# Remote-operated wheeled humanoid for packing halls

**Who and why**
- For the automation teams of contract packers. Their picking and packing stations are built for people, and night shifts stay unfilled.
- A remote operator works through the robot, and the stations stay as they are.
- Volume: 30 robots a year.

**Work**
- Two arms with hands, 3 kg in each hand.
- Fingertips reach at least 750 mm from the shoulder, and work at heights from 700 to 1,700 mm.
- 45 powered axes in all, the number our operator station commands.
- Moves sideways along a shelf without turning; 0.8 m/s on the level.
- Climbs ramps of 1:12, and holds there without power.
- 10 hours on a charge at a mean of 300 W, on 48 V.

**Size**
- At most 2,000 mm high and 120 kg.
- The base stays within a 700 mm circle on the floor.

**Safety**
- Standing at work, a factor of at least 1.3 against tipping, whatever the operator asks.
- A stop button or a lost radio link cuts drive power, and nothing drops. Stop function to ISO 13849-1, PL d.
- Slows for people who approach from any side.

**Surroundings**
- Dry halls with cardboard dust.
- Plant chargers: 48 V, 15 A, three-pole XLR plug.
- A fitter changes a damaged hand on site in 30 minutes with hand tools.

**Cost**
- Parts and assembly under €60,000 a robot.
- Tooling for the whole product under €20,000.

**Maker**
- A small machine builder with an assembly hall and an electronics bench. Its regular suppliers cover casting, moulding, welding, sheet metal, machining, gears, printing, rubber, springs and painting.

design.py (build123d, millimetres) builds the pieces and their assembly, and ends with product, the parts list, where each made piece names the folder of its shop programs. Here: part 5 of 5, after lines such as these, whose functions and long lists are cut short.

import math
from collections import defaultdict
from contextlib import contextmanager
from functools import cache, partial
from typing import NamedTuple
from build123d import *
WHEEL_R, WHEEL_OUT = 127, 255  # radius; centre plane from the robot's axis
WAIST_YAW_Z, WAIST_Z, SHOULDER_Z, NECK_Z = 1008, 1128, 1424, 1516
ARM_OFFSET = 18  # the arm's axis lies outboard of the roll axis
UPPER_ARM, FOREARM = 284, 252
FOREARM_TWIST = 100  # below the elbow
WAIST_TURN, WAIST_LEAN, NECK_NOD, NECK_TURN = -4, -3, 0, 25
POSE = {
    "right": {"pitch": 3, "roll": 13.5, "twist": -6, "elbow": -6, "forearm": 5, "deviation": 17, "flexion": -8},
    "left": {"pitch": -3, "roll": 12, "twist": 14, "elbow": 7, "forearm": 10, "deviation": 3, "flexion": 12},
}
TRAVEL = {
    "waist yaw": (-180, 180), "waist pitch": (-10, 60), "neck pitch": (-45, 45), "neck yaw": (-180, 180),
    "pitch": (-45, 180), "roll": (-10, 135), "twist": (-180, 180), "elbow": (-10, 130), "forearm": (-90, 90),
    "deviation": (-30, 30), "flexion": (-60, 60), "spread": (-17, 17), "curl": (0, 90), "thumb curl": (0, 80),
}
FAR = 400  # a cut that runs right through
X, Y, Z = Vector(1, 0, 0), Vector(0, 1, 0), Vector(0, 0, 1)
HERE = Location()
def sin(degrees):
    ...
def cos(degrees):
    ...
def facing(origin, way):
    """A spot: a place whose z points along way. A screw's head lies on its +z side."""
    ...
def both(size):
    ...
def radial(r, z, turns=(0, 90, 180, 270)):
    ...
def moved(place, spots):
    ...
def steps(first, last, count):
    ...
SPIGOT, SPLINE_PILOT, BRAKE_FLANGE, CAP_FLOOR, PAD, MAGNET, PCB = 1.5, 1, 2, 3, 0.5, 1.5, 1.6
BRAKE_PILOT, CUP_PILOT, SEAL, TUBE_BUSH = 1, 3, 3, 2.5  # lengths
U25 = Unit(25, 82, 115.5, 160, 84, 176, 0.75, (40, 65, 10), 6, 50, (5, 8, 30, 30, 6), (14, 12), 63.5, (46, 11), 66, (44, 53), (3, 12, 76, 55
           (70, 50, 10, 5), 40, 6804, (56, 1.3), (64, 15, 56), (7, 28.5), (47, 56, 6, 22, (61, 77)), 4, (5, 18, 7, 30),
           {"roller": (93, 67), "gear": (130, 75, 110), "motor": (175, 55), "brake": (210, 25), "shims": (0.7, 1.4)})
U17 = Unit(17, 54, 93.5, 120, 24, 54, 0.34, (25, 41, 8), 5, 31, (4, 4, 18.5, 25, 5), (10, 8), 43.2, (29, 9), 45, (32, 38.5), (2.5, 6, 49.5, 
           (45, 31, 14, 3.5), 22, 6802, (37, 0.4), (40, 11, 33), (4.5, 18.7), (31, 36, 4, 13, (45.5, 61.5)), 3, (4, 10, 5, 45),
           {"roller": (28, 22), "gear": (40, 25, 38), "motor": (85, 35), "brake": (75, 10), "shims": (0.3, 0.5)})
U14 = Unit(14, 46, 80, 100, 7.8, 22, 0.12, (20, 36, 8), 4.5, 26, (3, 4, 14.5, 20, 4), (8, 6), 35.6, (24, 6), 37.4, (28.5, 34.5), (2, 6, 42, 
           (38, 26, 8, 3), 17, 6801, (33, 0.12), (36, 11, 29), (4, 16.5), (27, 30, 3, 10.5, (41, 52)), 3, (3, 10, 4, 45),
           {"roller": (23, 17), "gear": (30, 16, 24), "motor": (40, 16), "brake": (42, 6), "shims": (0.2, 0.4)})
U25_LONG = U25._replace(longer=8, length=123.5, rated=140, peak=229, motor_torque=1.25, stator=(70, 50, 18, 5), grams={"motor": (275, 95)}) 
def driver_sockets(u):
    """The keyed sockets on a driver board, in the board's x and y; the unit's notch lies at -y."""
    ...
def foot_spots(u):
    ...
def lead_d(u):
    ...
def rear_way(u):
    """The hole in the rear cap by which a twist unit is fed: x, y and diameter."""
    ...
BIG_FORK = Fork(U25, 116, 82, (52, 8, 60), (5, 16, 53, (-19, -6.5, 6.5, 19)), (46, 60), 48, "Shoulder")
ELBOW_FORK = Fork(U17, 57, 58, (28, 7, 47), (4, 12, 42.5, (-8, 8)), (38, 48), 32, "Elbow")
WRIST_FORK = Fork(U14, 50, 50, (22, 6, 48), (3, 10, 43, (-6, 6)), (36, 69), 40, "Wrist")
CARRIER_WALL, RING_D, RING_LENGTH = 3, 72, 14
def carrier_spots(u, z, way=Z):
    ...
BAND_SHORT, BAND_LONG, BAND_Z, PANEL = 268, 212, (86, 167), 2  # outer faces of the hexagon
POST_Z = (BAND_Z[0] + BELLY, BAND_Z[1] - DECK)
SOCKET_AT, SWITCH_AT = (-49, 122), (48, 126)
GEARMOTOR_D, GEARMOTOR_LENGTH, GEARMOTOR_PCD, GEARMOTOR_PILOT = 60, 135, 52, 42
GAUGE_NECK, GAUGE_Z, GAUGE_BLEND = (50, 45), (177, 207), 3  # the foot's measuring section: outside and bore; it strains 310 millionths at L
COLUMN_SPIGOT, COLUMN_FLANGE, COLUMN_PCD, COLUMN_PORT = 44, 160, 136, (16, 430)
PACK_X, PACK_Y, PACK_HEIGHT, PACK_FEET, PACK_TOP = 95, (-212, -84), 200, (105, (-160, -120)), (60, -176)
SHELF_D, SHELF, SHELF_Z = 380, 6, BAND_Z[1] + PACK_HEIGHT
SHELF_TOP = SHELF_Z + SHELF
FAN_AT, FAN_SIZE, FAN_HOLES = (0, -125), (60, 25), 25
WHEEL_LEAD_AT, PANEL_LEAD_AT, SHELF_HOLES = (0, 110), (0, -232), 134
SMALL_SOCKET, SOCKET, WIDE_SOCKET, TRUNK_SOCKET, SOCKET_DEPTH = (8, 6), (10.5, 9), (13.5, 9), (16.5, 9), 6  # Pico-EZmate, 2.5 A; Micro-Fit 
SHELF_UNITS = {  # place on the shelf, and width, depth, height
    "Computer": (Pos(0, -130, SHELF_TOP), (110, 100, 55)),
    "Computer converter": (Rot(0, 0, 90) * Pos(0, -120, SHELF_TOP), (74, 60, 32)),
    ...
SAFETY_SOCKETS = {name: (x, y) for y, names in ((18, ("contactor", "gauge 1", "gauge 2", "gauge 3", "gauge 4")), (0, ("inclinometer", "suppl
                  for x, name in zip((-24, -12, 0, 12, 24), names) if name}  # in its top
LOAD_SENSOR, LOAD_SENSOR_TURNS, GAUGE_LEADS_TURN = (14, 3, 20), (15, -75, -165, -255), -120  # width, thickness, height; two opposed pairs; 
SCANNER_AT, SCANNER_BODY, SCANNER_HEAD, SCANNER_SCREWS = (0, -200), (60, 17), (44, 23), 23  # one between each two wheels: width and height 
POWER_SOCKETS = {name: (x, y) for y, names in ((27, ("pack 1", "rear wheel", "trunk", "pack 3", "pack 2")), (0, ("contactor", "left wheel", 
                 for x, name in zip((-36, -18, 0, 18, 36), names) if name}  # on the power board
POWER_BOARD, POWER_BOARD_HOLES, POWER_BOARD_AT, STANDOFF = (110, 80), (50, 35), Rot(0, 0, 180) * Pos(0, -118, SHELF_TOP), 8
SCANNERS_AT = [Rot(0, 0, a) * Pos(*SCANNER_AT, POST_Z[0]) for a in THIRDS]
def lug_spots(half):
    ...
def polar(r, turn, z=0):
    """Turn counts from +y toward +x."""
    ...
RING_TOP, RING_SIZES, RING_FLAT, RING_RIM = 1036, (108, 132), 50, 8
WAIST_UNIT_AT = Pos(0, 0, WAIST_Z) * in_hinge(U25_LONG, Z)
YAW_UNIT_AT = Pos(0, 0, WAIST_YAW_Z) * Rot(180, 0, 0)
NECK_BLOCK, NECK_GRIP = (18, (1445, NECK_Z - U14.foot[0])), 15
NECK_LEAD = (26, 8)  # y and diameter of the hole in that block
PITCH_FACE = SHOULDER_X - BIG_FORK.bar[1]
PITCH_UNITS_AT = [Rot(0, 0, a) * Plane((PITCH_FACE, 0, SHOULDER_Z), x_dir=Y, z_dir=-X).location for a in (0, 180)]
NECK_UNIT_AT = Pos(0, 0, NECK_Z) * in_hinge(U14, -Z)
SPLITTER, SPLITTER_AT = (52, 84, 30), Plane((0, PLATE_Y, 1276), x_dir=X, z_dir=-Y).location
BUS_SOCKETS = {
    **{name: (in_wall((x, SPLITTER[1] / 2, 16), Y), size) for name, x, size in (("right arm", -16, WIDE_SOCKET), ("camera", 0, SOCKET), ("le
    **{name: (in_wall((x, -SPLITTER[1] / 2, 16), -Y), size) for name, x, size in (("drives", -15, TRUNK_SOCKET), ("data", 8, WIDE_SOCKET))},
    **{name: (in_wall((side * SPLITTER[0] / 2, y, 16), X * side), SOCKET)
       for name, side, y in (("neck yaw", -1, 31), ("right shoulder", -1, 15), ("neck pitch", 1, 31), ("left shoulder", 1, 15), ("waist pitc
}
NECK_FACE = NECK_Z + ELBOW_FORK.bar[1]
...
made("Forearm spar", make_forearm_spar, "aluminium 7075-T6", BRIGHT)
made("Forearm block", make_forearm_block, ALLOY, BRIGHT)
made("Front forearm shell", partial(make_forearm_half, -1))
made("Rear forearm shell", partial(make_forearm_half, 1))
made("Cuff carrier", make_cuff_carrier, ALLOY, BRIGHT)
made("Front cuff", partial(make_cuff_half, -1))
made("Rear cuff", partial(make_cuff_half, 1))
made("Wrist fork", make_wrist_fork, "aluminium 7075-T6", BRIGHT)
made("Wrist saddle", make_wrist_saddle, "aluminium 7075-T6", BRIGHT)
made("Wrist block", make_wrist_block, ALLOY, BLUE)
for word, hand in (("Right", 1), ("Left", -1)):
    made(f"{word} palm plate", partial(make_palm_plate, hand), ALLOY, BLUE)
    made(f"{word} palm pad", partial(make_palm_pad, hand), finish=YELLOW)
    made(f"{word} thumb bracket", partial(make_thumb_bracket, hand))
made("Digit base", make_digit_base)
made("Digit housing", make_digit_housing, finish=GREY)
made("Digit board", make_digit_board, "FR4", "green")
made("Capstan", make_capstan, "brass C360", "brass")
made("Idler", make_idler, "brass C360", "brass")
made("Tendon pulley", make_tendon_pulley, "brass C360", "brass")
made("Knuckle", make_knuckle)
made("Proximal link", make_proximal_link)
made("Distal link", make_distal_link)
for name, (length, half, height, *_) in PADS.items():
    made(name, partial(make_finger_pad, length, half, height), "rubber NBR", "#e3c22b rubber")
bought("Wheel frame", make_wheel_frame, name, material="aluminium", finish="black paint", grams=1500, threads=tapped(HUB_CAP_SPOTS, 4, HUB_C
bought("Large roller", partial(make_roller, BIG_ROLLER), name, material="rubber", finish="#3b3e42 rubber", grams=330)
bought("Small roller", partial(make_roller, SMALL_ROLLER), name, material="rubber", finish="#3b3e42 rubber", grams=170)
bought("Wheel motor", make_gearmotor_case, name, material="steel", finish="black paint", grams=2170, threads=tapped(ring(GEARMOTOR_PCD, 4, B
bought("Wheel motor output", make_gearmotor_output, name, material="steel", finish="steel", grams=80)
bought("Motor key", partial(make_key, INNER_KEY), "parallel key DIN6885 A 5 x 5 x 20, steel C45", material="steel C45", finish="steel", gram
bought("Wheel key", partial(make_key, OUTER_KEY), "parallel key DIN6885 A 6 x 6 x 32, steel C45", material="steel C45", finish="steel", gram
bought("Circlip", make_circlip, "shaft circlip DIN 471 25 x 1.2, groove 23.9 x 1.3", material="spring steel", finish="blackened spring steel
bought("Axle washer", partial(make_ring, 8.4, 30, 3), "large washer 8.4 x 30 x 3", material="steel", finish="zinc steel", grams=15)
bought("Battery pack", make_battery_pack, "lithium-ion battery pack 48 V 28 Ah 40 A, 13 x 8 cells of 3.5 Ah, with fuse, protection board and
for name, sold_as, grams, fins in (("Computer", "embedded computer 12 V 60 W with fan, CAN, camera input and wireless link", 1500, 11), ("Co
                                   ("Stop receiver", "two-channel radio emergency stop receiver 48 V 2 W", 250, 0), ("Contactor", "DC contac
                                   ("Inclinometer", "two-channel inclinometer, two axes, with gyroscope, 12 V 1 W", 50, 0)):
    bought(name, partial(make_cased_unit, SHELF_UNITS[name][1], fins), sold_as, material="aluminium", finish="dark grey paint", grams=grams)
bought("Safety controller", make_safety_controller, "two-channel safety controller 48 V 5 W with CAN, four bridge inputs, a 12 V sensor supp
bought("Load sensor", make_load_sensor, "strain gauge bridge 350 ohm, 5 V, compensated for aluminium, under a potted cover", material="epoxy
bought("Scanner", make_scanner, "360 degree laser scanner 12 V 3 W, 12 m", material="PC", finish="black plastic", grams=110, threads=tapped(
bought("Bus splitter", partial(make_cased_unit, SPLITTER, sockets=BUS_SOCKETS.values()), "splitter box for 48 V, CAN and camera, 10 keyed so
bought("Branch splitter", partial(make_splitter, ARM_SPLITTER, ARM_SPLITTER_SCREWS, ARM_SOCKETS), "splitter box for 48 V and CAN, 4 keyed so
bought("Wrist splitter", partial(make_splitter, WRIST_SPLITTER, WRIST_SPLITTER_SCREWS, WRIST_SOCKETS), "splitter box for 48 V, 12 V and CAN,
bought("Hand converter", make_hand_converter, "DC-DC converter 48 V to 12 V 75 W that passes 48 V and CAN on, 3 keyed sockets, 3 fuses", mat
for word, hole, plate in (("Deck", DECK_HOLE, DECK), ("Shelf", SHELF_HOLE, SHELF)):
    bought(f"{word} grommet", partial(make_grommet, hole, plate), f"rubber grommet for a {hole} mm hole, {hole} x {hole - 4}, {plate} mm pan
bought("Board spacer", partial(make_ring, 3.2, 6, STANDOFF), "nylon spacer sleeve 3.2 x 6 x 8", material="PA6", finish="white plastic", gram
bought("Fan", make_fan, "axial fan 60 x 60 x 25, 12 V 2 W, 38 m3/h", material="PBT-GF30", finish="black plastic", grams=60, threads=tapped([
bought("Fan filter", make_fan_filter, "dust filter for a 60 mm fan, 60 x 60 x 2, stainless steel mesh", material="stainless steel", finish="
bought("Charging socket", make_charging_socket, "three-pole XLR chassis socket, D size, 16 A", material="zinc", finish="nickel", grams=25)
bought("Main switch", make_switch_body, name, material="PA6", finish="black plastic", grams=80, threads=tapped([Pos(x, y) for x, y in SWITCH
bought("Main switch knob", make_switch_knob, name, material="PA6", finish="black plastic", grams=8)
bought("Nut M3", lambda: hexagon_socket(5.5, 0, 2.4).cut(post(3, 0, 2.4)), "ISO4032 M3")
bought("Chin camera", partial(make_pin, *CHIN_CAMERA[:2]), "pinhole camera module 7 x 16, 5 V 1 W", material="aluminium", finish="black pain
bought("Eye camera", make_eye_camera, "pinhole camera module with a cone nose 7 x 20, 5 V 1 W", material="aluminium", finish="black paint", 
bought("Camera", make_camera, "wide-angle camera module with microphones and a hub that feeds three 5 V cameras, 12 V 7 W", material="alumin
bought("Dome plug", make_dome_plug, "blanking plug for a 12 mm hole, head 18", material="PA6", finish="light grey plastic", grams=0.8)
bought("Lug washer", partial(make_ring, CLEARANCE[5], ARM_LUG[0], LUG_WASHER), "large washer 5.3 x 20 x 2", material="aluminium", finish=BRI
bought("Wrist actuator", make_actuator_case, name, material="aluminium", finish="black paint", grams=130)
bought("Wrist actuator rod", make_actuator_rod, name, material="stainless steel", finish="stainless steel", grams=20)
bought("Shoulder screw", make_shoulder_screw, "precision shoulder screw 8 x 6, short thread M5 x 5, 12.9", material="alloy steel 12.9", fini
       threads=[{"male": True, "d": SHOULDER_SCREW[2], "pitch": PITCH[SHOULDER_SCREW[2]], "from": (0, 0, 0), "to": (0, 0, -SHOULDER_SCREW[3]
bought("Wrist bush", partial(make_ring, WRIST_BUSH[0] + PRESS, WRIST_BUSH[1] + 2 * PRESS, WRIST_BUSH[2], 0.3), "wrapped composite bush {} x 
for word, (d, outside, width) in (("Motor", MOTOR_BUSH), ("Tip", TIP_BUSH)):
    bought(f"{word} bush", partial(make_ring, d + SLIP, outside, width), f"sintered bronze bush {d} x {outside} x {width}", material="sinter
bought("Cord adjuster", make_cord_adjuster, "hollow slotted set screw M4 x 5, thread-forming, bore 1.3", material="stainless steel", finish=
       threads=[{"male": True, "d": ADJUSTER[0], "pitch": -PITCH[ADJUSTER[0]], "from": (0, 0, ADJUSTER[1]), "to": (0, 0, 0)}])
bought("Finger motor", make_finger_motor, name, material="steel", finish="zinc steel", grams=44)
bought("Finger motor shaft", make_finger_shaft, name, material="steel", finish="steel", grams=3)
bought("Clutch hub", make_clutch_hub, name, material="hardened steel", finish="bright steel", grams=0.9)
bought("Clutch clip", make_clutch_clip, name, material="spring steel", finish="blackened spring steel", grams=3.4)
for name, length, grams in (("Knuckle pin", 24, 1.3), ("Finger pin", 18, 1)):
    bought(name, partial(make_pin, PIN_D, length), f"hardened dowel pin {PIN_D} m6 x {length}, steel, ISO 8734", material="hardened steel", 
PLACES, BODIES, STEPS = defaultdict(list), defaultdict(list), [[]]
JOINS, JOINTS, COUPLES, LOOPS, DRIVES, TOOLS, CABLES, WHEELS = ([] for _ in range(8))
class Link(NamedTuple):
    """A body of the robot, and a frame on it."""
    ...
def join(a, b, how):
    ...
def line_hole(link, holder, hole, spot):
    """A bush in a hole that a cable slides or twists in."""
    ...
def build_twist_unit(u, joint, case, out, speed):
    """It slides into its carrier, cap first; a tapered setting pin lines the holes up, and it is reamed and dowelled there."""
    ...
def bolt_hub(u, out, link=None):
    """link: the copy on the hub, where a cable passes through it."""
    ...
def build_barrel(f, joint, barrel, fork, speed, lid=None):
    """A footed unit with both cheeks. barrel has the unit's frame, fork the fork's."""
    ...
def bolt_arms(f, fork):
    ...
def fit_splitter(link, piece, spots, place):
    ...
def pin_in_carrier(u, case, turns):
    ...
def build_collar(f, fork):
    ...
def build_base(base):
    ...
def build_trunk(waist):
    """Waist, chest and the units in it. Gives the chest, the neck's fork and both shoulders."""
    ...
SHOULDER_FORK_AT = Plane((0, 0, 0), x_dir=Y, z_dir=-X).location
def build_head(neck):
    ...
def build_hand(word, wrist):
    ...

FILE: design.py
def build_arm(word, chest, shoulder):
    side, pose = (1 if word == "left" else -1), POSE[word]
    swing = lambda link, name, key, axis, place=HERE: link.hinge(f"{word} {name}", axis, place, pose[key], TRAVEL[key])
    upper = swing(shoulder, "shoulder roll", "roll", -Y)
    elbow = swing(upper, "arm twist", "twist", Z * side, Pos(ARM_OFFSET, 0, -UPPER_ARM) * Rot(0, 0, 90 - 90 * side))
    forearm = swing(elbow, "elbow", "elbow", -X)
    cuff = swing(forearm, "forearm twist", "forearm", Z * side, Pos(0, 0, -FOREARM))
    barrel = swing(cuff, "wrist deviation", "deviation", Y * side)
    wrist = swing(barrel, "wrist flexion", "flexion", X)
    yoke = shoulder.at(SHOULDER_FORK_AT)
    bolt_hub(U25, yoke.at(Pos(0, 0, BIG_FORK.bar[1])), yoke.put("Shoulder bar", -Z))
    with yoke.group(f"{word} upper arm", -Z):
        build_barrel(BIG_FORK, upper.body, upper.at(ROLL_UNIT_AT), yoke, 110, "Shoulder dome")
        with upper.group(f"{word} adapter", -Z):
            line_hole(upper, upper.put("Arm adapter"), ADAPTER_LEAD[2], Pos(*ADAPTER_LEAD[:2], ADAPTER[2][1]))
            fit_splitter(upper, "Branch splitter", lug_spots(ARM_SPLITTER_SCREWS), ARM_SPLITTER_AT)
        upper.screws(CAP, 6, 14, moved(ROLL_UNIT_AT, foot_spots(U25)), 5.5)
        unit = upper.at(TWIST_UNIT_AT)
        with unit.group(f"{word} arm carrier", -Z):
            line_hole(unit, unit.put("Arm carrier"), ARM_PORT[0], *radial(U17.barrel / 2 + CARRIER_WALL, ARM_PORT[1], [0]))
        unit.screws(CAP, 5, 16, carrier_spots(U17, ARM_CARRIER[0], -Z), ARM_CARRIER[1])
        build_twist_unit(U17, elbow.body, unit, elbow.at(Pos(0, 0, ELBOW_FORK.bar[1])), 180)
        pin_in_carrier(U17, unit, (90, 270))
        upper.put("Inner arm shell", -X)
        upper.put("Outer arm shell", X)
        upper.screws(BUTTON, 3, 12, arm_shell_spots(), 4)
        upper.screws(TAPPING, 2.2, 6.5, arm_seam_spots(), 2)
        upper.screws(TAPPING, 2.2, 6.5, ARM_SLOT_SPOTS, 0)
        upper.at(ARM_LUG_SPOT).put("Lug washer", Z, 30, Pos(0, 0, ARM_LUG[1]))
        upper.screws(BUTTON, 5, 20, [ARM_LUG_SPOT], ARM_LUG[1] + LUG_WASHER)
        build_collar(ELBOW_FORK, elbow)
    bolt_arms(BIG_FORK, yoke)
    for a in (0, 180):
        yoke.at(Rot(0, 0, a)).put("Shoulder yoke", X)
        yoke.at(Rot(0, 0, a)).screws(BUTTON, 3, 8, yoke_spots(), YOKE_GRIP)
    with elbow.group(f"{word} forearm", -Z):
        build_barrel(ELBOW_FORK, forearm.body, forearm.at(ELBOW_UNIT_AT), elbow, 180, "Elbow cap")
        with forearm.group(f"{word} spar", -Z):
            line_hole(forearm, forearm.put("Forearm spar"), SPAR_LEAD[2], Pos(*SPAR_LEAD[:2], SPAR_FLANGE[1]))
        forearm.screws(BUTTON, 4, 14, moved(ELBOW_UNIT_AT, foot_spots(U17)), SPAR_FLANGE[1] - SPAR_FLANGE[0])
        fit_splitter(forearm, "Hand converter", lug_spots(CONVERTER_SCREWS), CONVERTER_AT)
    bolt_arms(ELBOW_FORK, elbow)
    with forearm.group(f"{word} cuff", -Z):
        unit = cuff.at(CUFF_UNIT_AT)
        unit.put("Cuff carrier")
        fork = cuff.put("Wrist fork", -Z)
        line_hole(cuff, fork, FORK_LEAD, facing((0, 0, CUFF_FLOOR - WRIST_BRIDGE[0]), -Z))
        unit.screws(CAP, 4, 12, carrier_spots(U14, CUFF_CARRIER[0], -Z), CUFF_CARRIER[1])
        build_twist_unit(U14, cuff.body, unit.at(CUFF_UNIT_TURN), forearm.at(FOREARM_UNIT_AT * CUFF_UNIT_TURN), 180)
        pin_in_carrier(U14, unit, (0, 180))
        fit_splitter(cuff, "Wrist splitter", lug_spots(WRIST_SPLITTER_SCREWS), WRIST_SPLITTER_AT)
        spar_block = forearm.put("Forearm block", Z)
        bolt_hub(U14, forearm.at(FOREARM_UNIT_AT), spar_block)
    forearm.dowels(*SPAR_DOWEL[:2], SPAR_DOWELS, SPAR_DOWEL[2], spar_block)
    forearm.screws(CAP, 5, 16, SPAR_SPOTS, SPAR_WEB[1] - SPAR_WEB[0])
    forearm.screws(BUTTON, 4, 10, SPAR_SIDE_SPOTS, SPAR_SIDE[0])
    for spot in PIVOT_SPOTS:
        join(cuff.at(spot).put("Wrist bush", Z, 30, Pos(0, 0, sum(WRIST_ARM) / 2 - WRIST_BUSH[2] / 2 - SADDLE_LEG[1])), fork, "press")
    with cuff.group(f"{word} wrist", -Z):
        build_barrel(WRIST_FORK, wrist.body, barrel.at(WRIST_UNIT_AT), wrist.at(HAND_FORK_AT), 180, "Wrist cap")
        barrel.put("Wrist saddle", Z)
        barrel.screws(BUTTON, 3, 6, moved(WRIST_UNIT_AT, foot_spots(U14)), 2.5)
        wrist.put("Wrist block", -Z)
        bolt_arms(WRIST_FORK, wrist.at(HAND_FORK_AT))
    for spot in PIVOT_SPOTS:
        barrel.at(spot).put("Shoulder screw", Z, 30)
    case = build_actuator(word, cuff, barrel, pose["deviation"] * side)
    for piece, way in (("Front", -Y), ("Rear", Y)):
        forearm.put(f"{piece} forearm shell", way)
        cuff.put(f"{piece} cuff", way)
    forearm.screws(CAP, 3, 20, SCOOP_SPOTS, SCOOP_GRIP)
    forearm.screws(TAPPING, 2.9, 13, FOREARM_SEAM_SPOTS, 5)
    cuff.screws(BUTTON, 3, 30, cuff_spots(), 22)
    cuff.screws(TAPPING, 2.2, 6.5, cuff_seam_spots(), 2)
    wire_arm(word, chest, shoulder, upper, elbow, forearm, cuff, case, barrel, wrist)
    wire_hand(word, wrist, build_hand(word, wrist))


def build_actuator(word, cuff, barrel, turn):
    """The actuator swings on its ear while its rod follows the saddle's lever."""
    def stroke_and_swing(angle):
        x, z = LEVER * (1 - cos(angle)), LEVER * sin(angle) + ACTUATOR_PIVOT
        return math.hypot(x, z) - ACTUATOR_PIVOT, math.degrees(math.atan2(x, z))

    stroke, angle = stroke_and_swing(turn)
    case = cuff.hinge(f"{word} actuator swing", Y, Pos(LEVER, 0, ACTUATOR_PIVOT), angle).at(Pos(-LEVER, 0, -ACTUATOR_PIVOT))
    rod = Link(f"{word} actuator stroke", case.frame * Pos(0, 0, -stroke))
    JOINTS.append({"name": rod.body, "type": "slide", "on": case.body, "moves": rod.body, "at": case.point(LEVER, ROD_Y, ACTUATOR_Z[0]), "axis": case.way(-Z)})
    LOOPS.append({"between": [rod.body, barrel.body], "at": barrel.point(LEVER, ROD_Y, 0), "axis": barrel.way(Y)})
    cuff.step(unit := [case.copy("Wrist actuator"), rod.copy("Wrist actuator rod")], -Y)
    cuff.at(EAR_SPOT).put("Shoulder screw", Z, 30)
    barrel.at(ROD_SPOT).put("Shoulder screw", Z, 30)
    DRIVES.append({"joint": barrel.body, "by": unit, "rated": 7, "peak": 10, "speed": 120, "brake": True})
    return case


# ---------------------------------------------------------------- cables
BEND = 3.2  # radius over diameter
SHEATH, PALE, RED, CORD = "black rubber", "light grey rubber", "red silicone", "white plastic"


def cable(d, finish, *runs):
    """Lays a cable round its corners. Each run is a link and the corners that lie on it."""
    corners = [(link.body, Vector(link.point(*corner))) for link, points in runs for corner in points]
    legs = [b - a for (_, a), (_, b) in zip(corners, corners[1:])]
    turns = [0, *(math.tan(math.radians(a.get_angle(b)) / 2) for a, b in zip(legs, legs[1:])), 0]
    radii = [min(leg.length / max(a + b, 1e-3), 15 * d) for leg, a, b in zip(legs, turns, turns[1:])]
    through = []
    for k, (body, corner) in enumerate(corners):
        near = slice(max(k - 1, 0), k + 1)
        radius = min(*radii[near], BEND * d if turns[k] > 0.3 else FAR)
        for leg, sense in zip(legs[near], (-1, 1)):
            way = leg.normalized()
            point = corner + way * (sense * radius * turns[k])
            if not through or math.dist(tuple(point), through[-1][1]) > 0.2:
                through.append([body, tuple(point), tuple(way)])
    CABLES.append({"d": d, "finish": finish, "through": through})


def wrap(r, first, last, x, z=0):
    """Corners round a barrel that lies along x; angles count from below toward +y."""
    count = math.ceil(abs(last - first) / (15 if r > 40 else 30))
    r /= cos(abs(last - first) / count / 2)
    return [(x, r * sin(a), z - r * cos(a)) for a in steps(first, last, count + 1)]


def round_column(first, last, z, r=68):
    return [tuple(polar(r, a, z)) for a in steps(first, last, math.ceil(abs(last - first) / 45) + 1)]


def out_of(box, socket, reach):
    """The run of a cable from the floor of a socket straight outward; box is a link with the frame of the socket's box."""
    return box.at(socket[0]), [(0, 0, -SOCKET_DEPTH), (0, 0, reach)]


def reverse(run):
    return run[0], run[1][::-1]


def to_socket(u, name):
    x, y = driver_sockets(u)[name]
    return x, -y, u.board_z - PCB - lead_d(u) / 2


def in_notch(u, side, z):
    """The phases rise on side 1 of the notch, the supply on side -1."""
    return side * (lead_d(u) / 2 + 0.1), u.notch[1] + lead_d(u) / 2 + 0.5, z


def wire_unit(u, case):
    """Both leads have a service loop round the brake, so that they are plugged in before the cap is put on."""
    d, r = lead_d(u), (u.brake[0] + u.stator[0]) / 4 / cos(15)
    low, high = u.cap_z + BRAKE_PILOT + 2.6 * d, u.ring_z + 0.6 * d
    loop = coil(0, 0, (60, r, low), (-150, r, low), (-210, r - 0.3 * d, high))
    cable(d, RED, (case, [in_notch(u, 1, u.shield_z - 0.5), in_notch(u, 1, low), *loop, to_socket(u, "motor")]))  # phases
    loop = coil(0, 0, (60, u.brake[0] / 2 - 1, u.ring_z), (30, r - 1, high), (-60, r - 1, high + 1))
    cable(1.5, RED, (case, [*loop, to_socket(u, "brake")]))  # brake and thermistor


def into_barrel(u, case, outside=0):
    """The last run of a hinge's supply: in through the grommet beside its foot."""
    d, socket, (_, r, _) = lead_d(u), to_socket(u, "supply"), in_notch(u, -1, 0)
    return case, [(-d / 3, u.foot[0] + outside, u.notch_z), (-d / 3, r, u.notch_z), in_notch(u, -1, socket[2] - 0.9 * d), socket]


def into_cap(u, case, above):
    """The last run of a twist unit's supply: in through the rear cap, and round the board's edge."""
    (x, y, _), socket, d = rear_way(u), to_socket(u, "supply"), lead_d(u)
    y = min(y + 0.8, u.barrel / 2 - 3.2)
    return case, [(x, y, u.length + above), (x, y, socket[2] - 1.8 * d), socket]


def coil(x, y, *stations):
    """Corners of a slack coil about an upright line, through stations (turn, radius, z)."""
    rows = [row for a, b in zip(stations, stations[1:]) for row in list(zip(*(steps(p, q, round(abs(b[0] - a[0]) / 30) + 1) for p, q in zip(a, b))))[:-1]]
    return [(x + r * cos(turn), y + r * sin(turn), z) for turn, r, z in [*rows, stations[-1]]]


def wire_digit(palm, knuckle, proximal, distal, rotors):
    """The two closing cords, on the palm's side, pass the spread axis on opposite sides, so that a grip doesn't load that drive."""
    # Each joint is pulled both ways by braided cords that are fast to its capstans; their turns round capstans, idler and pulleys, and their ends, are left out
    r, x = PULLEY_R + TENDON / 2, CAPSTAN_R + TENDON / 2
    for side in (-1, 1):
        y = side * r
        cable(TENDON, CORD, (proximal, [(-side * x, y, 0)]), (rotors[1], [(-side * x, CAPSTAN_Y[0] + CAPSTAN_WIDTH / 2, MOTOR_Z[1])]))
        cable(TENDON, CORD, (distal, [(side * TIP_CORD, y, 0)]), (proximal, [(side * TIP_CORD, y, 0)]), (knuckle, [(side * (x + 0.1), y, 0)]), (rotors[2], [(side * x, y, MOTOR_Z[2])]))


def wire_hand(word, wrist, digits):
    """From the end of the hand's cable, in the wrist block, to each digit's board."""
    hand, groove = (1 if word == "right" else -1), PALM_Y + PALM_PLATE + 1.2
    x, z, _ = DIGIT_LEAD
    board = (x, DIGIT_BOARD_AT.position.Y, z)
    for k, (finger, (hole_x, hole_z)) in enumerate(zip(FINGERS, lead_holes(hand))):
        across = PALM_LEAD[0] + hand * (k - 1) * 1.6
        cable(1.5, SHEATH, (wrist, [HAND_SPLICE, (across, 0, PALM_LEAD[1]), (across, groove, PALM_LEAD[1]), (hole_x, groove, hole_z)]), (digits[finger], [(x, 11, z - 5.5), (x, -4, z), board]))
    cable(1.5, SHEATH, (wrist, [HAND_SPLICE, (hand * 6, -8, THUMB_LEAD[1]), (hand * 18, *THUMB_LEAD), (hand * 43, *THUMB_LEAD)]), (digits["thumb"], [(x, 17, 44), (x, 3, 46), (x, 0, z), board]))


HAND_SPLICE = (0, -2, -58)
ROLL_LOOP = (-150, -84)  # the foot of the arm cable's loop, and where it is tied
WRIST_SPIRAL = (28.3, (-22, -13.5))  # radius and lanes: tied on the barrel, the hand's cable lies round it in 1.25 loose turns, which flexion opens to 32.7 and closes to 25


def wire_arm(word, chest, shoulder, upper, elbow, forearm, cuff, case, barrel, wrist):
    side = 1 if word == "left" else -1
    half, pitch_unit = chest.at(Rot(0, 0, 90 - 90 * side)), chest.at(PITCH_UNITS_AT[side < 0])
    (x, y, _), port = ADAPTER_LEAD, ARM_PORT[1] - TWIST_FACE
    roll_r, elbow_r, wrist_r = U25.barrel / 2 + 2.5, U17.barrel / 2 + 2.5, U14.barrel / 2 + 1.7
    bus = lambda name, reach: out_of(chest.at(SPLITTER_AT), BUS_SOCKETS[f"{word} {name}"], reach)
    hang = lambda name, z: out_of(upper.at(ARM_SPLITTER_AT), ARM_SOCKETS[name], ARM_SPLITTER_AT.position.Z + ARM_SPLITTER[1][0] - z)
    converter = lambda name, reach: out_of(forearm.at(CONVERTER_AT), CONVERTER_SOCKETS[name], reach)
    splitter = lambda name, reach: out_of(cuff.at(WRIST_SPLITTER_AT), WRIST_SOCKETS[name], reach)
    round_rear = lambda z: [(ARM_OFFSET + 34.5 * cos(a), 34.5 * sin(a), z) for a in (60, 90, 120)]
    bight = [(x, y, ROLL_LOOP[0]), (x + 2, y + 32, ROLL_LOOP[0]), (x + 2, y + 32, ROLL_LOOP[1])]  # it hangs free, and rises by 46 at full roll
    cable(5, SHEATH, bus("arm", 18), (half, [(2.7, 0, 1372), (2.7, 0, SHOULDER_Z), (PITCH_FACE - 20, 0, SHOULDER_Z)]),
          (shoulder, [(-roll_r, 0, 0), (-roll_r + 0.5, -3, -23)]), (upper, [(x, y, -44), *bight, *round_rear(ROLL_LOOP[1])[::-1]]), reverse(hang("in", ROLL_LOOP[1])))
    cable(3, RED, bus("shoulder", 24), (half, [(50, 1.6, 1345)]), into_barrel(U25, pitch_unit, 14))
    cable(3, RED, hang("roll", -74), (upper, round_rear(-74)[:2]), into_barrel(U25, upper.at(ROLL_UNIT_AT), 27))
    wall = ARM_OFFSET + U17.barrel / 2 - 4.5
    cable(2, RED, hang("twist", port - 2.4), (upper, [(wall + 18, -1, port - 2.4), (wall - 1, -1, port - 2.4), (wall - 1, 3, port - 20), (ARM_OFFSET + 6, 21, port - 34)]), into_cap(U17, upper.at(TWIST_UNIT_AT), 6))
    slack = coil(ARM_OFFSET, 0, (45, 18, port), (495, 19, port - 10), (585, 15, port - 20), (645, 7, port - 32), (675, 0, port - 44))  # for the elbow
    cable(4, SHEATH, hang("forearm", port + 1), (upper, [(wall - 2, 2, port + 1), *slack, (ARM_OFFSET, 0, 20 - TWIST_FACE)]), (elbow, [(0, 0, elbow_r + 0.5)]),
          (forearm, [(-3, 18.5, 27), *wrap(elbow_r, 120, 60, -6), (*SPAR_LEAD[:2], -28), (*SPAR_LEAD[:2], -48), (-6, -2, -60)]), reverse(converter("in", SPAR_WEB[1] + 2)))
    cable(2, RED, converter("elbow", 24), into_barrel(U17, forearm.at(ELBOW_UNIT_AT), 30))
    under = CUFF_FLOOR - WRIST_BRIDGE[0] - 6.5
    bottom = WRIST_SPLITTER_AT.position.Z - WRIST_SPLITTER[1][1]
    cable(4, SHEATH, converter("wrist", SPAR_WEB[1]), (forearm, [(0, 0, -FOREARM_TWIST - 20)]), (cuff, [(0, 0, CUFF_FLOOR + 8), (0.4, -1.2, under)]), reverse(splitter("in", bottom - under)))  # fast at both ends: it only twists
    turns = [(wrist_r, 510), (wrist_r, 480), (wrist_r + 2, 450), *((WRIST_SPIRAL[0], a) for a in range(420, 0, -30))]
    spiral = [(x, r * sin(a) / cos(15), -r * cos(a) / cos(15)) for x, (r, a) in zip(steps(*WRIST_SPIRAL[1], len(turns)), turns)]
    cable(3, PALE, splitter("hand", 12), (cuff, [(-41, 0, 92), (-38, -20, 70), (-26, -16, 42)]), (barrel, spiral), (wrist, [(-8, 0, -38), (-3, -2, -49), HAND_SPLICE]))  # its bow gives the deviation slack
    feed = (CUFF_LEAD[0], -CUFF_LEAD[1])
    cable(1.5, RED, splitter("twist", 7), (cuff, [(-25, 20, 70), (-23, 18, under + 9), (*feed, under + 9), (*feed, CUFF_FLOOR + CUFF_CARRIER[1])]), into_cap(U14, cuff.at(CUFF_UNIT_AT * CUFF_UNIT_TURN), 2))
    cable(1.5, RED, splitter("flexion", 10), (cuff, [(32, 28, 62)]), (barrel, [(22, 33, 38)]), into_barrel(U14, barrel.at(WRIST_UNIT_AT), 11))  # with a like bow
    x, y, d = ACTUATOR_MOTOR
    cable(1.5, RED, splitter("actuator", 8), (cuff, [(36, -2, 100)]), (case, [(x, y + d / 2 + 6, 100), (x, y + d / 2, 100)]))

def wire_base(base, waist, chest):
    board, low = base.at(POWER_BOARD_AT), SHELF_TOP + 14
    plug = lambda name, high: (board, [(*POWER_SOCKETS[name], high), (*POWER_SOCKETS[name], STANDOFF + PCB)])
    top = lambda name, x, high: (base.at(SHELF_UNITS[name][0]), [(x, 0, SHELF_UNITS[name][1][2] + z) for z in (0, high)])
    for k, (turn, to) in enumerate(((180, 40), (60, 60), (-60, -60))):
        rise = [tuple(polar(72, turn, z)) for z in (SHELF_Z - 20, low + 24)]
        cable(5, RED, (base, rise + (round_column(140, to + 20, low + 50) if turn != to else [])), plug(f"pack {k + 1}", 50))
    for word, turn, past in (("rear", 0, []), ("right", -120, [-80]), ("left", 120, [80])):
        rise = [(WHEEL_LEAD_AT[1], WHEEL_R + GEARMOTOR_D / 2), (WHEEL_LEAD_AT[1], 280), (SHELF_HOLES / 2, 330), (SHELF_HOLES / 2, low + (70 if past else 40))]
        cable(5, SHEATH, (base, [tuple(polar(r, turn, z)) for r, z in rise] + [tuple(polar(90, a, low + 85)) for a in past]), plug(f"{word} wheel", 90 if past else 54))
    panel, seam_y = base.at(Rot(0, 0, 240)), PANEL_LEAD_AT[1]
    riser = lambda x: [(x, seam_y, 175), (x, PACK_Y[0] - 5, 225), (x, PACK_Y[0] - 5, low + 15)]
    for name, (x, z), depth, lane, d in (("charger", SOCKET_AT, 22, -3.3, 5), ("switch", SWITCH_AT, 30 + PANEL, 3.8, 4)):
        cable(d, RED, (panel, [(x, depth - BAND_SHORT, z), (x, depth + 20 - BAND_SHORT, z), (lane, seam_y, z), *riser(lane)]), plug(name, 45))
    computer = SHELF_UNITS["Computer"][0].position.Y - SHELF_UNITS["Computer"][1][1] / 2
    cable(3, SHEATH, (base, [(4.8, FAN_AT[1] - FAN_SIZE[0] / 2, 110), (4.8, seam_y + 2.3, 110), (3.4, seam_y + 1.6, 175), *riser(4.8)[1:], (4.8, computer, low + 15)]))
    cable(4, RED, top("Computer converter", 27, 30), plug("converter", 62))
    cable(4, RED, top("Computer converter", -27, 40), reverse(top("Computer", 45, 20)))
    controller, size = SHELF_UNITS["Safety controller"]
    safety = lambda name, high: (base.at(controller), [(*SAFETY_SOCKETS[name], size[2] + z) for z in (high, -SOCKET_DEPTH)])
    cable(3, RED, reverse(plug("safety", 75)), (base, round_column(-60, -90, low + 75, 125)), safety("supply", 45))
    cable(3, SHEATH, top("Stop receiver", 20, 40), safety("receiver", 26))
    cable(3, SHEATH, top("Computer", -50, 22), safety("computer", 33))
    cable(3, SHEATH, top("Inclinometer", 0, 45), safety("inclinometer", 21))
    cable(2, SHEATH, top("Contactor", 12, 80), (base, round_column(90, 225, low + 130, 100)), safety("contactor", 100))
    cable(2, SHEATH, top("Second contactor", -14, 62), (base, round_column(165, 210, low + 100, 125)), safety("second contactor", 66))
    face, level = GAUGE_NECK[0] / 2 + LOAD_SENSOR[1], sum(GAUGE_Z) / 2
    for k, (turn, r, past, lift) in enumerate(zip(LOAD_SENSOR_TURNS, (70.3, 68.1, 65.9, 63.7), (4, 4.8, 4.8, 4), (-4, 0, 0, -4))):
        up = GAUGE_LEADS_TURN - past
        run = [(face, turn, level + lift), *((r - 12 - lift, a, level + lift) for a in steps(turn, up, math.ceil(abs(up - turn) / 45) + 1)[:-1]), (r, up, level + lift), (r, up, low + 44 + 4 * k)]
        cable(2, SHEATH, (base, [tuple(polar(*corner)) for corner in run]), safety(f"gauge {k + 1}", 14 + 4 * k))
    for k, (place, (x, y), lane, z) in enumerate(zip(SCANNERS_AT, ((0, -3.6), (0, 3.6), (-3.6, 0)), (1.6, -1.6, -4.8), (124, 130, 136))):
        across = [(x, 0, z)] if k else []  # the rear ones' leads pass between the wheels' motors
        cable(3, SHEATH, (base.at(place), [(0, 0, SCANNER_BODY[1] - SOCKET_DEPTH), (0, 0, z - POST_Z[0])]),
              (base, [*across, (x, seam_y + y, z), (x, seam_y + y, 175), *riser(lane)[1:-1], (lane, PACK_Y[0] - 5, low + 28 - 5 * k), (-68, -176 - 6 * k, low + 54)]), safety(f"scanner {k + 1}", 22 + 5 * k))
    cable(6, RED, top("Contactor", 0, 25), plug("contactor", 73))
    cable(6, RED, top("Contactor", -12, 30), reverse(top("Second contactor", 8, 30)))  # the two lie in series
    cable(3, SHEATH, top("Computer", -45, 60), (base, round_column(-135, -45, low + 115, 92)), plug("computer", 120))
    port, hub, r = COLUMN_PORT[1], WAIST_YAW_Z - U25.length - 40, U25.barrel / 2 + 1.25
    bus = lambda name, reach: out_of(chest.at(SPLITTER_AT), BUS_SOCKETS[name], reach)
    starts = (reverse(plug("trunk", port - SHELF_TOP)), top("Computer", -27, 45)), (base, round_column(-150, -20, port + 45, 62) + [(2, 74, port + 4)])
    for x, runs in ((-1.5, starts[0][:1]), (1.5, (starts[0][1], starts[1]))):
        lane, rise = -46 - x, 1.2 * x - 15
        cable(2, RED if x < 0 else SHEATH, *runs, (base, [(x, 0, port + 2 + x), (x, 0, hub)]),  # flat cables, with slack in the pedestal
              (waist, [(x, 0, RING_TOP - 16), *coil(0, 0, (30, 7, RING_TOP - 4 + x), (120, 14, RING_TOP + 5 + x), (450, 14, RING_TOP + 20 + x), (510, 10, RING_TOP + 28 + x)), (x - 4, 2 * x, RING_TOP + 39), (x - 4, 2 * x, WAIST_Z - r - 1), (lane, 2 * x, WAIST_Z - r - 1), *wrap(r, 15, 165, lane, WAIST_Z)[:5]]),
              (chest, [*wrap(r, 15, 165, lane, WAIST_Z)[5:], (lane, 2 * x - 3, WAIST_Z + r), (rise, 2 * x - 3, WAIST_Z + r), (rise, 2 * x, 1202)]), reverse(bus("drives" if x < 0 else "data", 14)))
    cable(3, RED, reverse(plug("waist", port - SHELF_TOP - 3)), (base, [(-4, 75, port - 3), (-2, 30, port - 3), (12, -27, port + 20), (12, -27, hub + 22)]), into_cap(U25, base.at(YAW_UNIT_AT), 6))
    cable(3, RED, bus("waist pitch", 14), into_barrel(U25_LONG, chest.at(WAIST_UNIT_AT), 30))


def wire_head(chest, neck, head):
    bus = lambda name, reach: out_of(chest.at(SPLITTER_AT), BUS_SOCKETS[name], reach)
    r, camera = U14.barrel / 2 + 2, CAMERA_AT.position.Y - CAMERA[1] / 2

    def up_the_neck(x):
        return ((chest, [(x, 22, 1360), (x, 22, 1400), (x, NECK_LEAD[0], 1435), (x, NECK_LEAD[0], NECK_BLOCK[1][1] + 3), *wrap(r, 60, 150, x, NECK_Z)]),
                (neck, [(x, 0, r + 2), (x, 0, ELBOW_FORK.bar[1] + 20)]))

    in_head = lambda x, corners: (head, [(x, y, HEAD_FLOOR + z) for y, z in corners])
    cable(3, SHEATH, bus("camera", 15), *up_the_neck(1.2), in_head(1.2, ((0, 14), (-22, 36), (0, 58), (27, 48), (27, CAMERA[2]))))
    cable(2, RED, bus("neck yaw", 12), (chest, [(-34, 28, 1338)]), *up_the_neck(-1.6), in_head(-1.6, ((0, 12), (-8, 44), (-36, 44), (-36, 22))), into_cap(U17, head.at(Pos(0, 0, NECK_FACE) * NECK_UNIT_TURN), 28))
    cable(1.5, RED, bus("neck pitch", 12), (chest, [(34, 28, 1338), (4, 22, 1360), (4, 22, 1400), (19.5, 16, 1432), (19.5, 6, 1466)]), into_barrel(U14, chest.at(NECK_UNIT_AT), 8))
    cable(1.5, SHEATH, (head.at(CHIN_CAMERA_AT), [(0, 0, -CHIN_CAMERA[1] - z) for z in (0, 10)]), (head, [(10, -60, HEAD_FLOOR + 6), (10, camera, HEAD_FLOOR + 6)]))
    for eye, x in zip(EYES_AT, both(12)):
        cable(1.5, SHEATH, (head.at(eye), [(0, 0, -EYE_NOSE - CHIN_CAMERA[1] - z) for z in (0, 20)]), (head, [(x, y, HEAD_FLOOR + 10) for y in (camera - 20, camera)]))


def build_robot():
    base = Link("base", HERE)
    waist = build_base(base)
    chest, neck, shoulders = build_trunk(waist)
    head = build_head(neck)
    for word, shoulder in shoulders.items():
        build_arm(word, chest, shoulder)
    wire_base(base, waist, chest)
    wire_head(chest, neck, head)


SIDE_STEP = 400
FRONT_TURN = math.degrees(SIDE_STEP / WHEEL_R) * cos(120)


def arms(*angles):
    """A move of both arms, from the shoulder out."""
    names = ("shoulder pitch", "shoulder roll", "arm twist", "elbow", "forearm twist", "wrist deviation", "wrist flexion")
    return {f"{word} {name}": angle for word in POSE for name, angle in zip(names, angles)}


def hands(knuckle, middle, spread):
    move = {}
    for word, hand in (("right", 1), ("left", -1)):
        for digit, fan, share in zip((*FINGERS, "thumb"), (1, 0, -1, 1), (1, 1, 1, 0.6)):
            move |= {f"{word} {digit} knuckle": share * knuckle, f"{word} {digit} middle joint": share * middle, f"{word} {digit} spread": hand * fan * spread}
    return move


def copies(name):
    piece = MAKERS[name]()
    return [place * piece for place in PLACES[name]]


if __name__ == "__main__":
    build_robot()
    assembly = Compound(children=[
        *copies("Deck"),  # Deck
        *copies("Deck grommet"),  # Deck grommet
        *copies("Corner post"),  # Corner post
        *copies("Countersunk screw M5x16"),  # Countersunk screw M5x16
        *copies("Wheel block"),  # Wheel block
        *copies("Bearing 6805 outer ring"),  # Bearing 6805 outer ring
        *copies("Bearing 6805 inner ring"),  # Bearing 6805 inner ring
        *copies("Bearing spacer"),  # Bearing spacer
        *copies("Axle"),  # Axle
        *copies("Circlip"),  # Circlip
        *copies("Motor key"),  # Motor key
        *copies("Wheel motor"),  # Wheel motor
        *copies("Wheel motor output"),  # Wheel motor output
        *copies("Cap screw M5x40"),  # Cap screw M5x40
        *copies("Countersunk screw M6x20"),  # Countersunk screw M6x20
        *copies("Column foot"),  # Column foot
        *copies("Cap screw M6x18"),  # Cap screw M6x18
        *copies("Load sensor"),  # Load sensor
        *copies("Column"),  # Column
        *copies("Button screw M6x16"),  # Button screw M6x16
        *copies("Battery pack"),  # Battery pack
        *copies("Cap screw M6x12"),  # Cap screw M6x12
        *copies("Shelf"),  # Shelf
        *copies("Shelf grommet"),  # Shelf grommet
        *copies("Computer"),  # Computer
        *copies("Cap screw M4x8"),  # Cap screw M4x8
        *copies("Computer converter"),  # Computer converter
        *copies("Stop receiver"),  # Stop receiver
        *copies("Safety controller"),  # Safety controller
        *copies("Inclinometer"),  # Inclinometer
        *copies("Contactor"),  # Contactor
        *copies("Board spacer"),  # Board spacer
        *copies("Power board"),  # Power board
        *copies("Cap screw M3x14"),  # Cap screw M3x14
        *copies("Button screw M5x12"),  # Button screw M5x12
        *copies("Cable bush 16"),  # Cable bush 16
        *copies("Column head"),  # Column head
        *copies("Motor housing 25"),  # Motor housing 25
        *copies("Stator 25"),  # Stator 25
        *copies("Rotor shaft 25"),  # Rotor shaft 25
        *copies("Rotor 25"),  # Rotor 25
        *copies("Bearing 6804 outer ring"),  # Bearing 6804 outer ring
        *copies("Bearing 6804 inner ring"),  # Bearing 6804 inner ring
        *copies("Bearing shield 25"),  # Bearing shield 25
        *copies("Wave washer 25"),  # Wave washer 25
        *copies("Brake 25"),  # Brake 25
        *copies("Brake disc 25"),  # Brake disc 25
        *copies("Motor encoder ring 25"),  # Motor encoder ring 25
        *copies("Spline shim 25"),  # Spline shim 25
        *copies("Circular spline 25"),  # Circular spline 25
        *copies("Flexspline 25"),  # Flexspline 25
        *copies("Wave generator 25"),  # Wave generator 25
        *copies("Shaft seal 25"),  # Shaft seal 25
        *copies("Hub shim 25"),  # Hub shim 25
        *copies("Gear housing 25"),  # Gear housing 25
        *copies("Output bearing 25 outer ring"),  # Output bearing 25 outer ring
        *copies("Output bearing 25 inner ring"),  # Output bearing 25 inner ring
        *copies("Retainer 25"),  # Retainer 25
        *copies("Hub 25"),  # Hub 25
        *copies("Cable tube 25"),  # Cable tube 25
        *copies("Cap screw M3x55"),  # Cap screw M3x55
        *copies("Joint encoder ring 25"),  # Joint encoder ring 25
        *copies("Rear cap 25"),  # Rear cap 25
        *copies("Cable bush 14"),  # Cable bush 14
        *copies("Tube bush 25"),  # Tube bush 25
        *copies("Heat pad 64"),  # Heat pad 64
        *copies("Driver board 64"),  # Driver board 64
        *copies("Cap screw M2x5"),  # Cap screw M2x5
        *copies("Cap screw M3x30"),  # Cap screw M3x30
        *copies("Dowel 5x18"),  # Dowel 5x18
        *copies("Button screw M4x16"),  # Button screw M4x16
        *copies("Left skirt foot"),  # Left skirt foot
        *copies("Right skirt foot"),  # Right skirt foot
        *copies("Left skirt middle"),  # Left skirt middle
        *copies("Right skirt middle"),  # Right skirt middle
        *copies("Skirt breast"),  # Skirt breast
        *copies("Skirt top"),  # Skirt top
        *copies("Tapping screw 3.5x16"),  # Tapping screw 3.5x16
        *copies("Tapping screw 2.9x13"),  # Tapping screw 2.9x13
        *copies("Wheel panel"),  # Wheel panel
        *copies("Button screw M4x8"),  # Button screw M4x8
        *copies("End panel"),  # End panel
        *copies("Socket panel"),  # Socket panel
        *copies("Charging socket"),  # Charging socket
        *copies("Button screw M3x8"),  # Button screw M3x8
        *copies("Nut M3"),  # Nut M3
        *copies("Main switch"),  # Main switch
        *copies("Main switch knob"),  # Main switch knob
        *copies("Belly plate"),  # Belly plate
        *copies("Scanner"),  # Scanner
        *copies("Fan"),  # Fan
        *copies("Fan filter"),  # Fan filter
        *copies("Button screw M4x12"),  # Button screw M4x12
        *copies("Wheel key"),  # Wheel key
        *copies("Large roller"),  # Large roller
        *copies("Small roller"),  # Small roller
        *copies("Wheel frame"),  # Wheel frame
        *copies("Axle washer"),  # Axle washer
        *copies("Cap screw M8x16"),  # Cap screw M8x16
        *copies("Hub cap"),  # Hub cap
        *copies("Waist ring"),  # Waist ring
        *copies("Waist pedestal"),  # Waist pedestal
        *copies("Cap screw M5x16"),  # Cap screw M5x16
        *copies("Cap screw M5x30"),  # Cap screw M5x30
        *copies("Hub sleeve 25"),  # Hub sleeve 25
        *copies("Footed motor housing 25 long"),  # Footed motor housing 25 long
        *copies("Stator 25 long"),  # Stator 25 long
        *copies("Rotor shaft 25 long"),  # Rotor shaft 25 long
        *copies("Rotor 25 long"),  # Rotor 25 long
        *copies("Notch grommet 25"),  # Notch grommet 25
        *copies("Cable tube 25 long"),  # Cable tube 25 long
        *copies("Waist driven cheek"),  # Waist driven cheek
        *copies("Waist cheek shim"),  # Waist cheek shim
        *copies("Waist idle cheek"),  # Waist idle cheek
        *copies("Waist cover"),  # Waist cover
        *copies("Button screw M2.5x10"),  # Button screw M2.5x10
        *copies("Button screw M3x10"),  # Button screw M3x10
        *copies("Waist collar"),  # Waist collar
        *copies("Waist block"),  # Waist block
        *copies("Cable bush 8"),  # Cable bush 8
        *copies("Cap screw M6x16"),  # Cap screw M6x16
        *copies("Dowel 6x12"),  # Dowel 6x12
        *copies("Chest plate"),  # Chest plate
        *copies("Button screw M5x16"),  # Button screw M5x16
        *copies("Shoulder bridge"),  # Shoulder bridge
        *copies("Footed motor housing 25"),  # Footed motor housing 25
        *copies("Footed motor housing 14"),  # Footed motor housing 14
        *copies("Stator 14"),  # Stator 14
        *copies("Rotor shaft 14"),  # Rotor shaft 14
        *copies("Rotor 14"),  # Rotor 14
        *copies("Bearing 6801 outer ring"),  # Bearing 6801 outer ring
        *copies("Bearing 6801 inner ring"),  # Bearing 6801 inner ring
        *copies("Bearing shield 14"),  # Bearing shield 14
        *copies("Wave washer 14"),  # Wave washer 14
        *copies("Brake 14"),  # Brake 14
        *copies("Brake disc 14"),  # Brake disc 14
        *copies("Notch grommet 14"),  # Notch grommet 14
        *copies("Motor encoder ring 14"),  # Motor encoder ring 14
        *copies("Spline shim 14"),  # Spline shim 14
        *copies("Circular spline 14"),  # Circular spline 14
        *copies("Flexspline 14"),  # Flexspline 14
        *copies("Wave generator 14"),  # Wave generator 14
        *copies("Shaft seal 14"),  # Shaft seal 14
        *copies("Hub shim 14"),  # Hub shim 14
        *copies("Gear housing 14"),  # Gear housing 14
        *copies("Output bearing 14 outer ring"),  # Output bearing 14 outer ring
        *copies("Output bearing 14 inner ring"),  # Output bearing 14 inner ring
        *copies("Retainer 14"),  # Retainer 14
        *copies("Hub 14"),  # Hub 14
        *copies("Cable tube 14"),  # Cable tube 14
        *copies("Cap screw M2x35"),  # Cap screw M2x35
        *copies("Joint encoder ring 14"),  # Joint encoder ring 14
        *copies("Rear cap 14"),  # Rear cap 14
        *copies("Tube bush 14"),  # Tube bush 14
        *copies("Heat pad 36"),  # Heat pad 36
        *copies("Driver board 36"),  # Driver board 36
        *copies("Cap screw M2x25"),  # Cap screw M2x25
        *copies("Neck driven cheek"),  # Neck driven cheek
        *copies("Elbow cheek shim"),  # Elbow cheek shim
        *copies("Neck idle cheek"),  # Neck idle cheek
        *copies("Cap screw M3x20"),  # Cap screw M3x20
        *copies("Neck cap"),  # Neck cap
        *copies("Button screw M2.5x6"),  # Button screw M2.5x6
        *copies("Neck block"),  # Neck block
        *copies("Neck plate"),  # Neck plate
        *copies("Bus splitter"),  # Bus splitter
        *copies("Neck bib"),  # Neck bib
        *copies("Front chest strip"),  # Front chest strip
        *copies("Button screw M3x35"),  # Button screw M3x35
        *copies("Rear chest strip"),  # Rear chest strip
        *copies("Shoulder cowl"),  # Shoulder cowl
        *copies("Left chest shell"),  # Left chest shell
        *copies("Right chest shell"),  # Right chest shell
        *copies("Neck carrier"),  # Neck carrier
        *copies("Motor housing 17"),  # Motor housing 17
        *copies("Stator 17"),  # Stator 17
        *copies("Rotor shaft 17"),  # Rotor shaft 17
        *copies("Rotor 17"),  # Rotor 17
        *copies("Bearing 6802 outer ring"),  # Bearing 6802 outer ring
        *copies("Bearing 6802 inner ring"),  # Bearing 6802 inner ring
        *copies("Bearing shield 17"),  # Bearing shield 17
        *copies("Wave washer 17"),  # Wave washer 17
        *copies("Brake 17"),  # Brake 17
        *copies("Brake disc 17"),  # Brake disc 17
        *copies("Motor encoder ring 17"),  # Motor encoder ring 17
        *copies("Spline shim 17"),  # Spline shim 17
        *copies("Circular spline 17"),  # Circular spline 17
        *copies("Flexspline 17"),  # Flexspline 17
        *copies("Wave generator 17"),  # Wave generator 17
        *copies("Shaft seal 17"),  # Shaft seal 17
        *copies("Hub shim 17"),  # Hub shim 17
        *copies("Gear housing 17"),  # Gear housing 17
        *copies("Output bearing 17 outer ring"),  # Output bearing 17 outer ring
        *copies("Output bearing 17 inner ring"),  # Output bearing 17 inner ring
        *copies("Retainer 17"),  # Retainer 17
        *copies("Hub 17"),  # Hub 17
        *copies("Cable tube 17"),  # Cable tube 17
        *copies("Cap screw M2.5x40"),  # Cap screw M2.5x40
        *copies("Joint encoder ring 17"),  # Joint encoder ring 17
        *copies("Rear cap 17"),  # Rear cap 17
        *copies("Cable bush 10"),  # Cable bush 10
        *copies("Tube bush 17"),  # Tube bush 17
        *copies("Heat pad 40"),  # Heat pad 40
        *copies("Driver board 40"),  # Driver board 40
        *copies("Cap screw M2.5x25"),  # Cap screw M2.5x25
        *copies("Dowel 4x10"),  # Dowel 4x10
        *copies("Elbow bar"),  # Elbow bar
        *copies("Cap screw M4x25"),  # Cap screw M4x25
        *copies("Hub sleeve 17"),  # Hub sleeve 17
        *copies("Neck collar"),  # Neck collar
        *copies("Button screw M3x16"),  # Button screw M3x16
        *copies("Neck tube"),  # Neck tube
        *copies("Button screw M3x12"),  # Button screw M3x12
        *copies("Neck band"),  # Neck band
        *copies("Skull frame"),  # Skull frame
        *copies("Camera"),  # Camera
        *copies("Tapping screw 2.9x9.5"),  # Tapping screw 2.9x9.5
        *copies("Port window"),  # Port window
        *copies("Face rim"),  # Face rim
        *copies("Face visor"),  # Face visor
        *copies("Chin camera"),  # Chin camera
        *copies("Eye camera"),  # Eye camera
        *copies("Tapping screw 2.2x9.5"),  # Tapping screw 2.2x9.5
        *copies("Left skull shell"),  # Left skull shell
        *copies("Tapping screw 2.2x6.5"),  # Tapping screw 2.2x6.5
        *copies("Right skull shell"),  # Right skull shell
        *copies("Shoulder bar"),  # Shoulder bar
        *copies("Shoulder driven cheek"),  # Shoulder driven cheek
        *copies("Shoulder cheek shim"),  # Shoulder cheek shim
        *copies("Shoulder idle cheek"),  # Shoulder idle cheek
        *copies("Plugged shoulder dome"),  # Plugged shoulder dome
        *copies("Dome plug"),  # Dome plug
        *copies("Shoulder dome"),  # Shoulder dome
        *copies("Arm adapter"),  # Arm adapter
        *copies("Branch splitter"),  # Branch splitter
        *copies("Cap screw M6x14"),  # Cap screw M6x14
        *copies("Arm carrier"),  # Arm carrier
        *copies("Cable bush 12"),  # Cable bush 12
        *copies("Inner arm shell"),  # Inner arm shell
        *copies("Outer arm shell"),  # Outer arm shell
        *copies("Lug washer"),  # Lug washer
        *copies("Button screw M5x20"),  # Button screw M5x20
        *copies("Elbow collar"),  # Elbow collar
        *copies("Shoulder yoke"),  # Shoulder yoke
        *copies("Footed motor housing 17"),  # Footed motor housing 17
        *copies("Notch grommet 17"),  # Notch grommet 17
        *copies("Elbow driven cheek"),  # Elbow driven cheek
        *copies("Elbow idle cheek"),  # Elbow idle cheek
        *copies("Elbow cap"),  # Elbow cap
        *copies("Forearm spar"),  # Forearm spar
        *copies("Button screw M4x14"),  # Button screw M4x14
        *copies("Hand converter"),  # Hand converter
        *copies("Cuff carrier"),  # Cuff carrier
        *copies("Wrist fork"),  # Wrist fork
        *copies("Cap screw M4x12"),  # Cap screw M4x12
        *copies("Motor housing 14"),  # Motor housing 14
        *copies("Dowel 3x10"),  # Dowel 3x10
        *copies("Wrist splitter"),  # Wrist splitter
        *copies("Forearm block"),  # Forearm block
        *copies("Hub sleeve 14"),  # Hub sleeve 14
        *copies("Button screw M4x10"),  # Button screw M4x10
        *copies("Wrist bush"),  # Wrist bush
        *copies("Wrist driven cheek"),  # Wrist driven cheek
        *copies("Wrist cheek shim"),  # Wrist cheek shim
        *copies("Wrist idle cheek"),  # Wrist idle cheek
        *copies("Wrist cap"),  # Wrist cap
        *copies("Wrist saddle"),  # Wrist saddle
        *copies("Button screw M3x6"),  # Button screw M3x6
        *copies("Wrist block"),  # Wrist block
        *copies("Shoulder screw"),  # Shoulder screw
        *copies("Wrist actuator"),  # Wrist actuator
        *copies("Wrist actuator rod"),  # Wrist actuator rod
        *copies("Front forearm shell"),  # Front forearm shell
        *copies("Front cuff"),  # Front cuff
        *copies("Rear forearm shell"),  # Rear forearm shell
        *copies("Rear cuff"),  # Rear cuff
        *copies("Button screw M3x30"),  # Button screw M3x30
        *copies("Left palm plate"),  # Left palm plate
        *copies("Left palm pad"),  # Left palm pad
        *copies("Digit base"),  # Digit base
        *copies("Motor bush"),  # Motor bush
        *copies("Tip bush"),  # Tip bush
        *copies("Knuckle"),  # Knuckle
        *copies("Clutch hub"),  # Clutch hub
        *copies("Clutch clip"),  # Clutch clip
        *copies("Capstan"),  # Capstan
        *copies("Finger motor"),  # Finger motor
        *copies("Finger motor shaft"),  # Finger motor shaft
        *copies("Digit board"),  # Digit board
        *copies("Digit housing"),  # Digit housing
        *copies("Proximal link"),  # Proximal link
        *copies("Cord adjuster"),  # Cord adjuster
        *copies("Tendon pulley"),  # Tendon pulley
        *copies("Idler"),  # Idler
        *copies("Knuckle pin"),  # Knuckle pin
        *copies("Proximal pad"),  # Proximal pad
        *copies("Distal link"),  # Distal link
        *copies("Finger pin"),  # Finger pin
        *copies("Distal pad"),  # Distal pad
        *copies("Left thumb bracket"),  # Left thumb bracket
        *copies("Tapping screw 2.9x16"),  # Tapping screw 2.9x16
        *copies("Right palm plate"),  # Right palm plate
        *copies("Right palm pad"),  # Right palm pad
        *copies("Right thumb bracket"),  # Right thumb bracket
    ])
    product = {
        "name": "Wheeled humanoid mobile manipulator",
        "yearly": 30,
        "pieces": {name: PIECES[name] for name in PLACES},

        "bodies": BODIES,
        "joins": JOINS,  # every machine screw is also set with medium threadlocker, which is not listed
        "joints": JOINTS,
        "couples": COUPLES,  # a fingertip's capstan also follows the knuckle, over the idler, and both capstans follow the spread; the digit board adds these shares
        "loops": LOOPS,
        "drives": DRIVES,
        "tools": TOOLS,
        # Rails. Pack bus: three packs in parallel, 48 V 84 Ah, a 20 A fuse each, charged at the socket through a 20 A fuse and a 5 mm lead, 1.5 mm2.
        #   Control: 48 V from the pack bus through a 5 A fuse and the main switch, to the converter and the safety controller. That feeds
        #   and reads the stop receiver, the inclinometer, three scanners (12 V) and four load sensors (5 V), each by a cable of its own,
        #   and reaches the computer by CAN.
        #   Logic: 12 V 10 A from the computer converter, to the computer, which feeds the fan and the camera; the camera's hub
        #   gives 5 V to the chin and eye cameras. Hands: 12 V 6 A from each hand converter.
        #   Drives: 48 V 30 A from the pack bus through two contactors in series, each on its own output of the safety controller.
        # Stop: the operator's radio stop button, a lost radio link or the main switch opens both contactors at once, without the computer
        #   or the bus. Every drive loses its supply, the springs close the brakes of all axes, and the fingers' locks keep their grip.
        #   A person in a scanner's field, or a slope over FLOOR_SLOPE, halts the joints and slows the wheels at STOP_RAMP. The safety controller
        #   watches that by its own sensors, and opens the contactors as soon as the robot doesn't follow, or stands.
        # Scanners: one at the rim between each two wheels; each sees where a wheel shades another, so that from 600 out they see all round.
        #   Closer in they don't, so from switch-on, and after anyone has come near, the robot stays slow until the operator has looked all round and released it.
        # Load sensors: each axis of the moment has two opposed bridges, one for each channel. Half their difference is the moment, free of weight
        #   and warmth. If their sum drifts, or the moment differs by 10 N m from that of the joints' angles and currents, the robot stops.
        # Wheels: each gear motor has its own driver, brake and encoder; one 5 mm cable each from the power board, 10 A fuse.
        # Trunk: two flat cables (drives, 20 A fuse; CAN and cameras) run up the column, through the waist to the bus splitter.
        # Joint units: the driver board in each rear cap drives the motor (leads through the notch), pulses the 24 V brake and reads
        #   the winding's thermistor (one 1.5 mm lead). It reads the motor's code disc by light, and the joint's ring by its field.
        # Cables of 48 V and CAN have FEP cores, and each has a slow fuse of its own where it starts, which passes its drive's peak:
        #   power board to waist yaw, and bus splitter to waist pitch and shoulder pitch: 3 mm, 0.5 mm2, 7.5 A (peak 10 A);
        #   bus splitter to neck yaw: 2 mm, two cores of 0.1 mm2 a pole, each on a contact of its own, 4 A (peak 5 A), as for arm twist and elbow;
        #   bus splitter to neck pitch: 1.5 mm, 2 A; to each arm's splitter: 5 mm, 1.5 mm2, 15 A;
        #   arm's splitter to shoulder roll: 3 mm, 7.5 A; to arm twist: 2 mm, 4 A; to the hand converter: 4 mm, 0.75 mm2, 10 A;
        #   hand converter to elbow: 2 mm, 4 A; to the wrist's splitter: 4 mm, with 48 V (0.35 mm2, 5 A) and the hand's 12 V (0.5 mm2);
        #   wrist's splitter to forearm twist, wrist flexion and the actuator: 1.5 mm, 0.1 mm2, 2 A (peak 2.2 A).
        # Digits: the 3 mm hand cable (12 V and CAN, 0.5 mm2) runs from the wrist's splitter and splits in the wrist block; each digit board drives
        #   three gear motors and reads their magnets. The wrist's slack lies at the wrist, in a bow and a spiral; loops and coils in pedestal,
        #   upper arm and head give the other hinges theirs. Every hub has a plastic sleeve, and every rear cap a bush.
        # Each feed ends in a keyed plug in its splitter's socket; a cable that passes a bore gets its plug's housing after it is threaded.
        #   Plugs, the hand's splice and the ties beside them are not drawn
        "cables": CABLES,
        "tolerances": {"together": [  # a pair of dowels has no room, so its holes are reamed through both pieces, which stay a set
            ["Chest plate", "Waist block"], ["Chest plate", "Shoulder bridge"], ["Forearm spar", "Forearm block"], ["Column head", "Motor housing 25"],
            ["Arm carrier", "Motor housing 17"], ["Neck carrier", "Motor housing 17"], ["Cuff carrier", "Motor housing 14"],
        ]},
        "order": STEPS[0],
        "rolls": {"along": [1, 0, 0], "wheels": WHEELS[:1]},
        "show": [
            {"move": {"roll": SIDE_STEP, "right wheel": FRONT_TURN, "left wheel": FRONT_TURN, "neck yaw": -NECK_TURN, "neck pitch": 15}, "seconds": 2},
            {"move": {"waist pitch": 16, "neck pitch": 25, **arms(24, -6, 10, 55, 65, -10, 20), **hands(0, 0, 8)}, "seconds": 1.2},
            {"move": hands(50, 40, 0), "seconds": 0.6},
            {"move": {"waist pitch": 3, "waist yaw": 45, "neck pitch": 5, "neck yaw": 10, **arms(10, 2, 15, 90, 65, 10, 10)}, "seconds": 1.9},
            {"move": {**arms(10, 14, 0, 85, 45, 0, -15), **hands(0, 0, 8)}, "seconds": 0.6},
        ],
        "spec": {"grams": 108000, "size": [None, None, 1780], "volts": 48, "watts": 300, "run_hours": 10},
    }
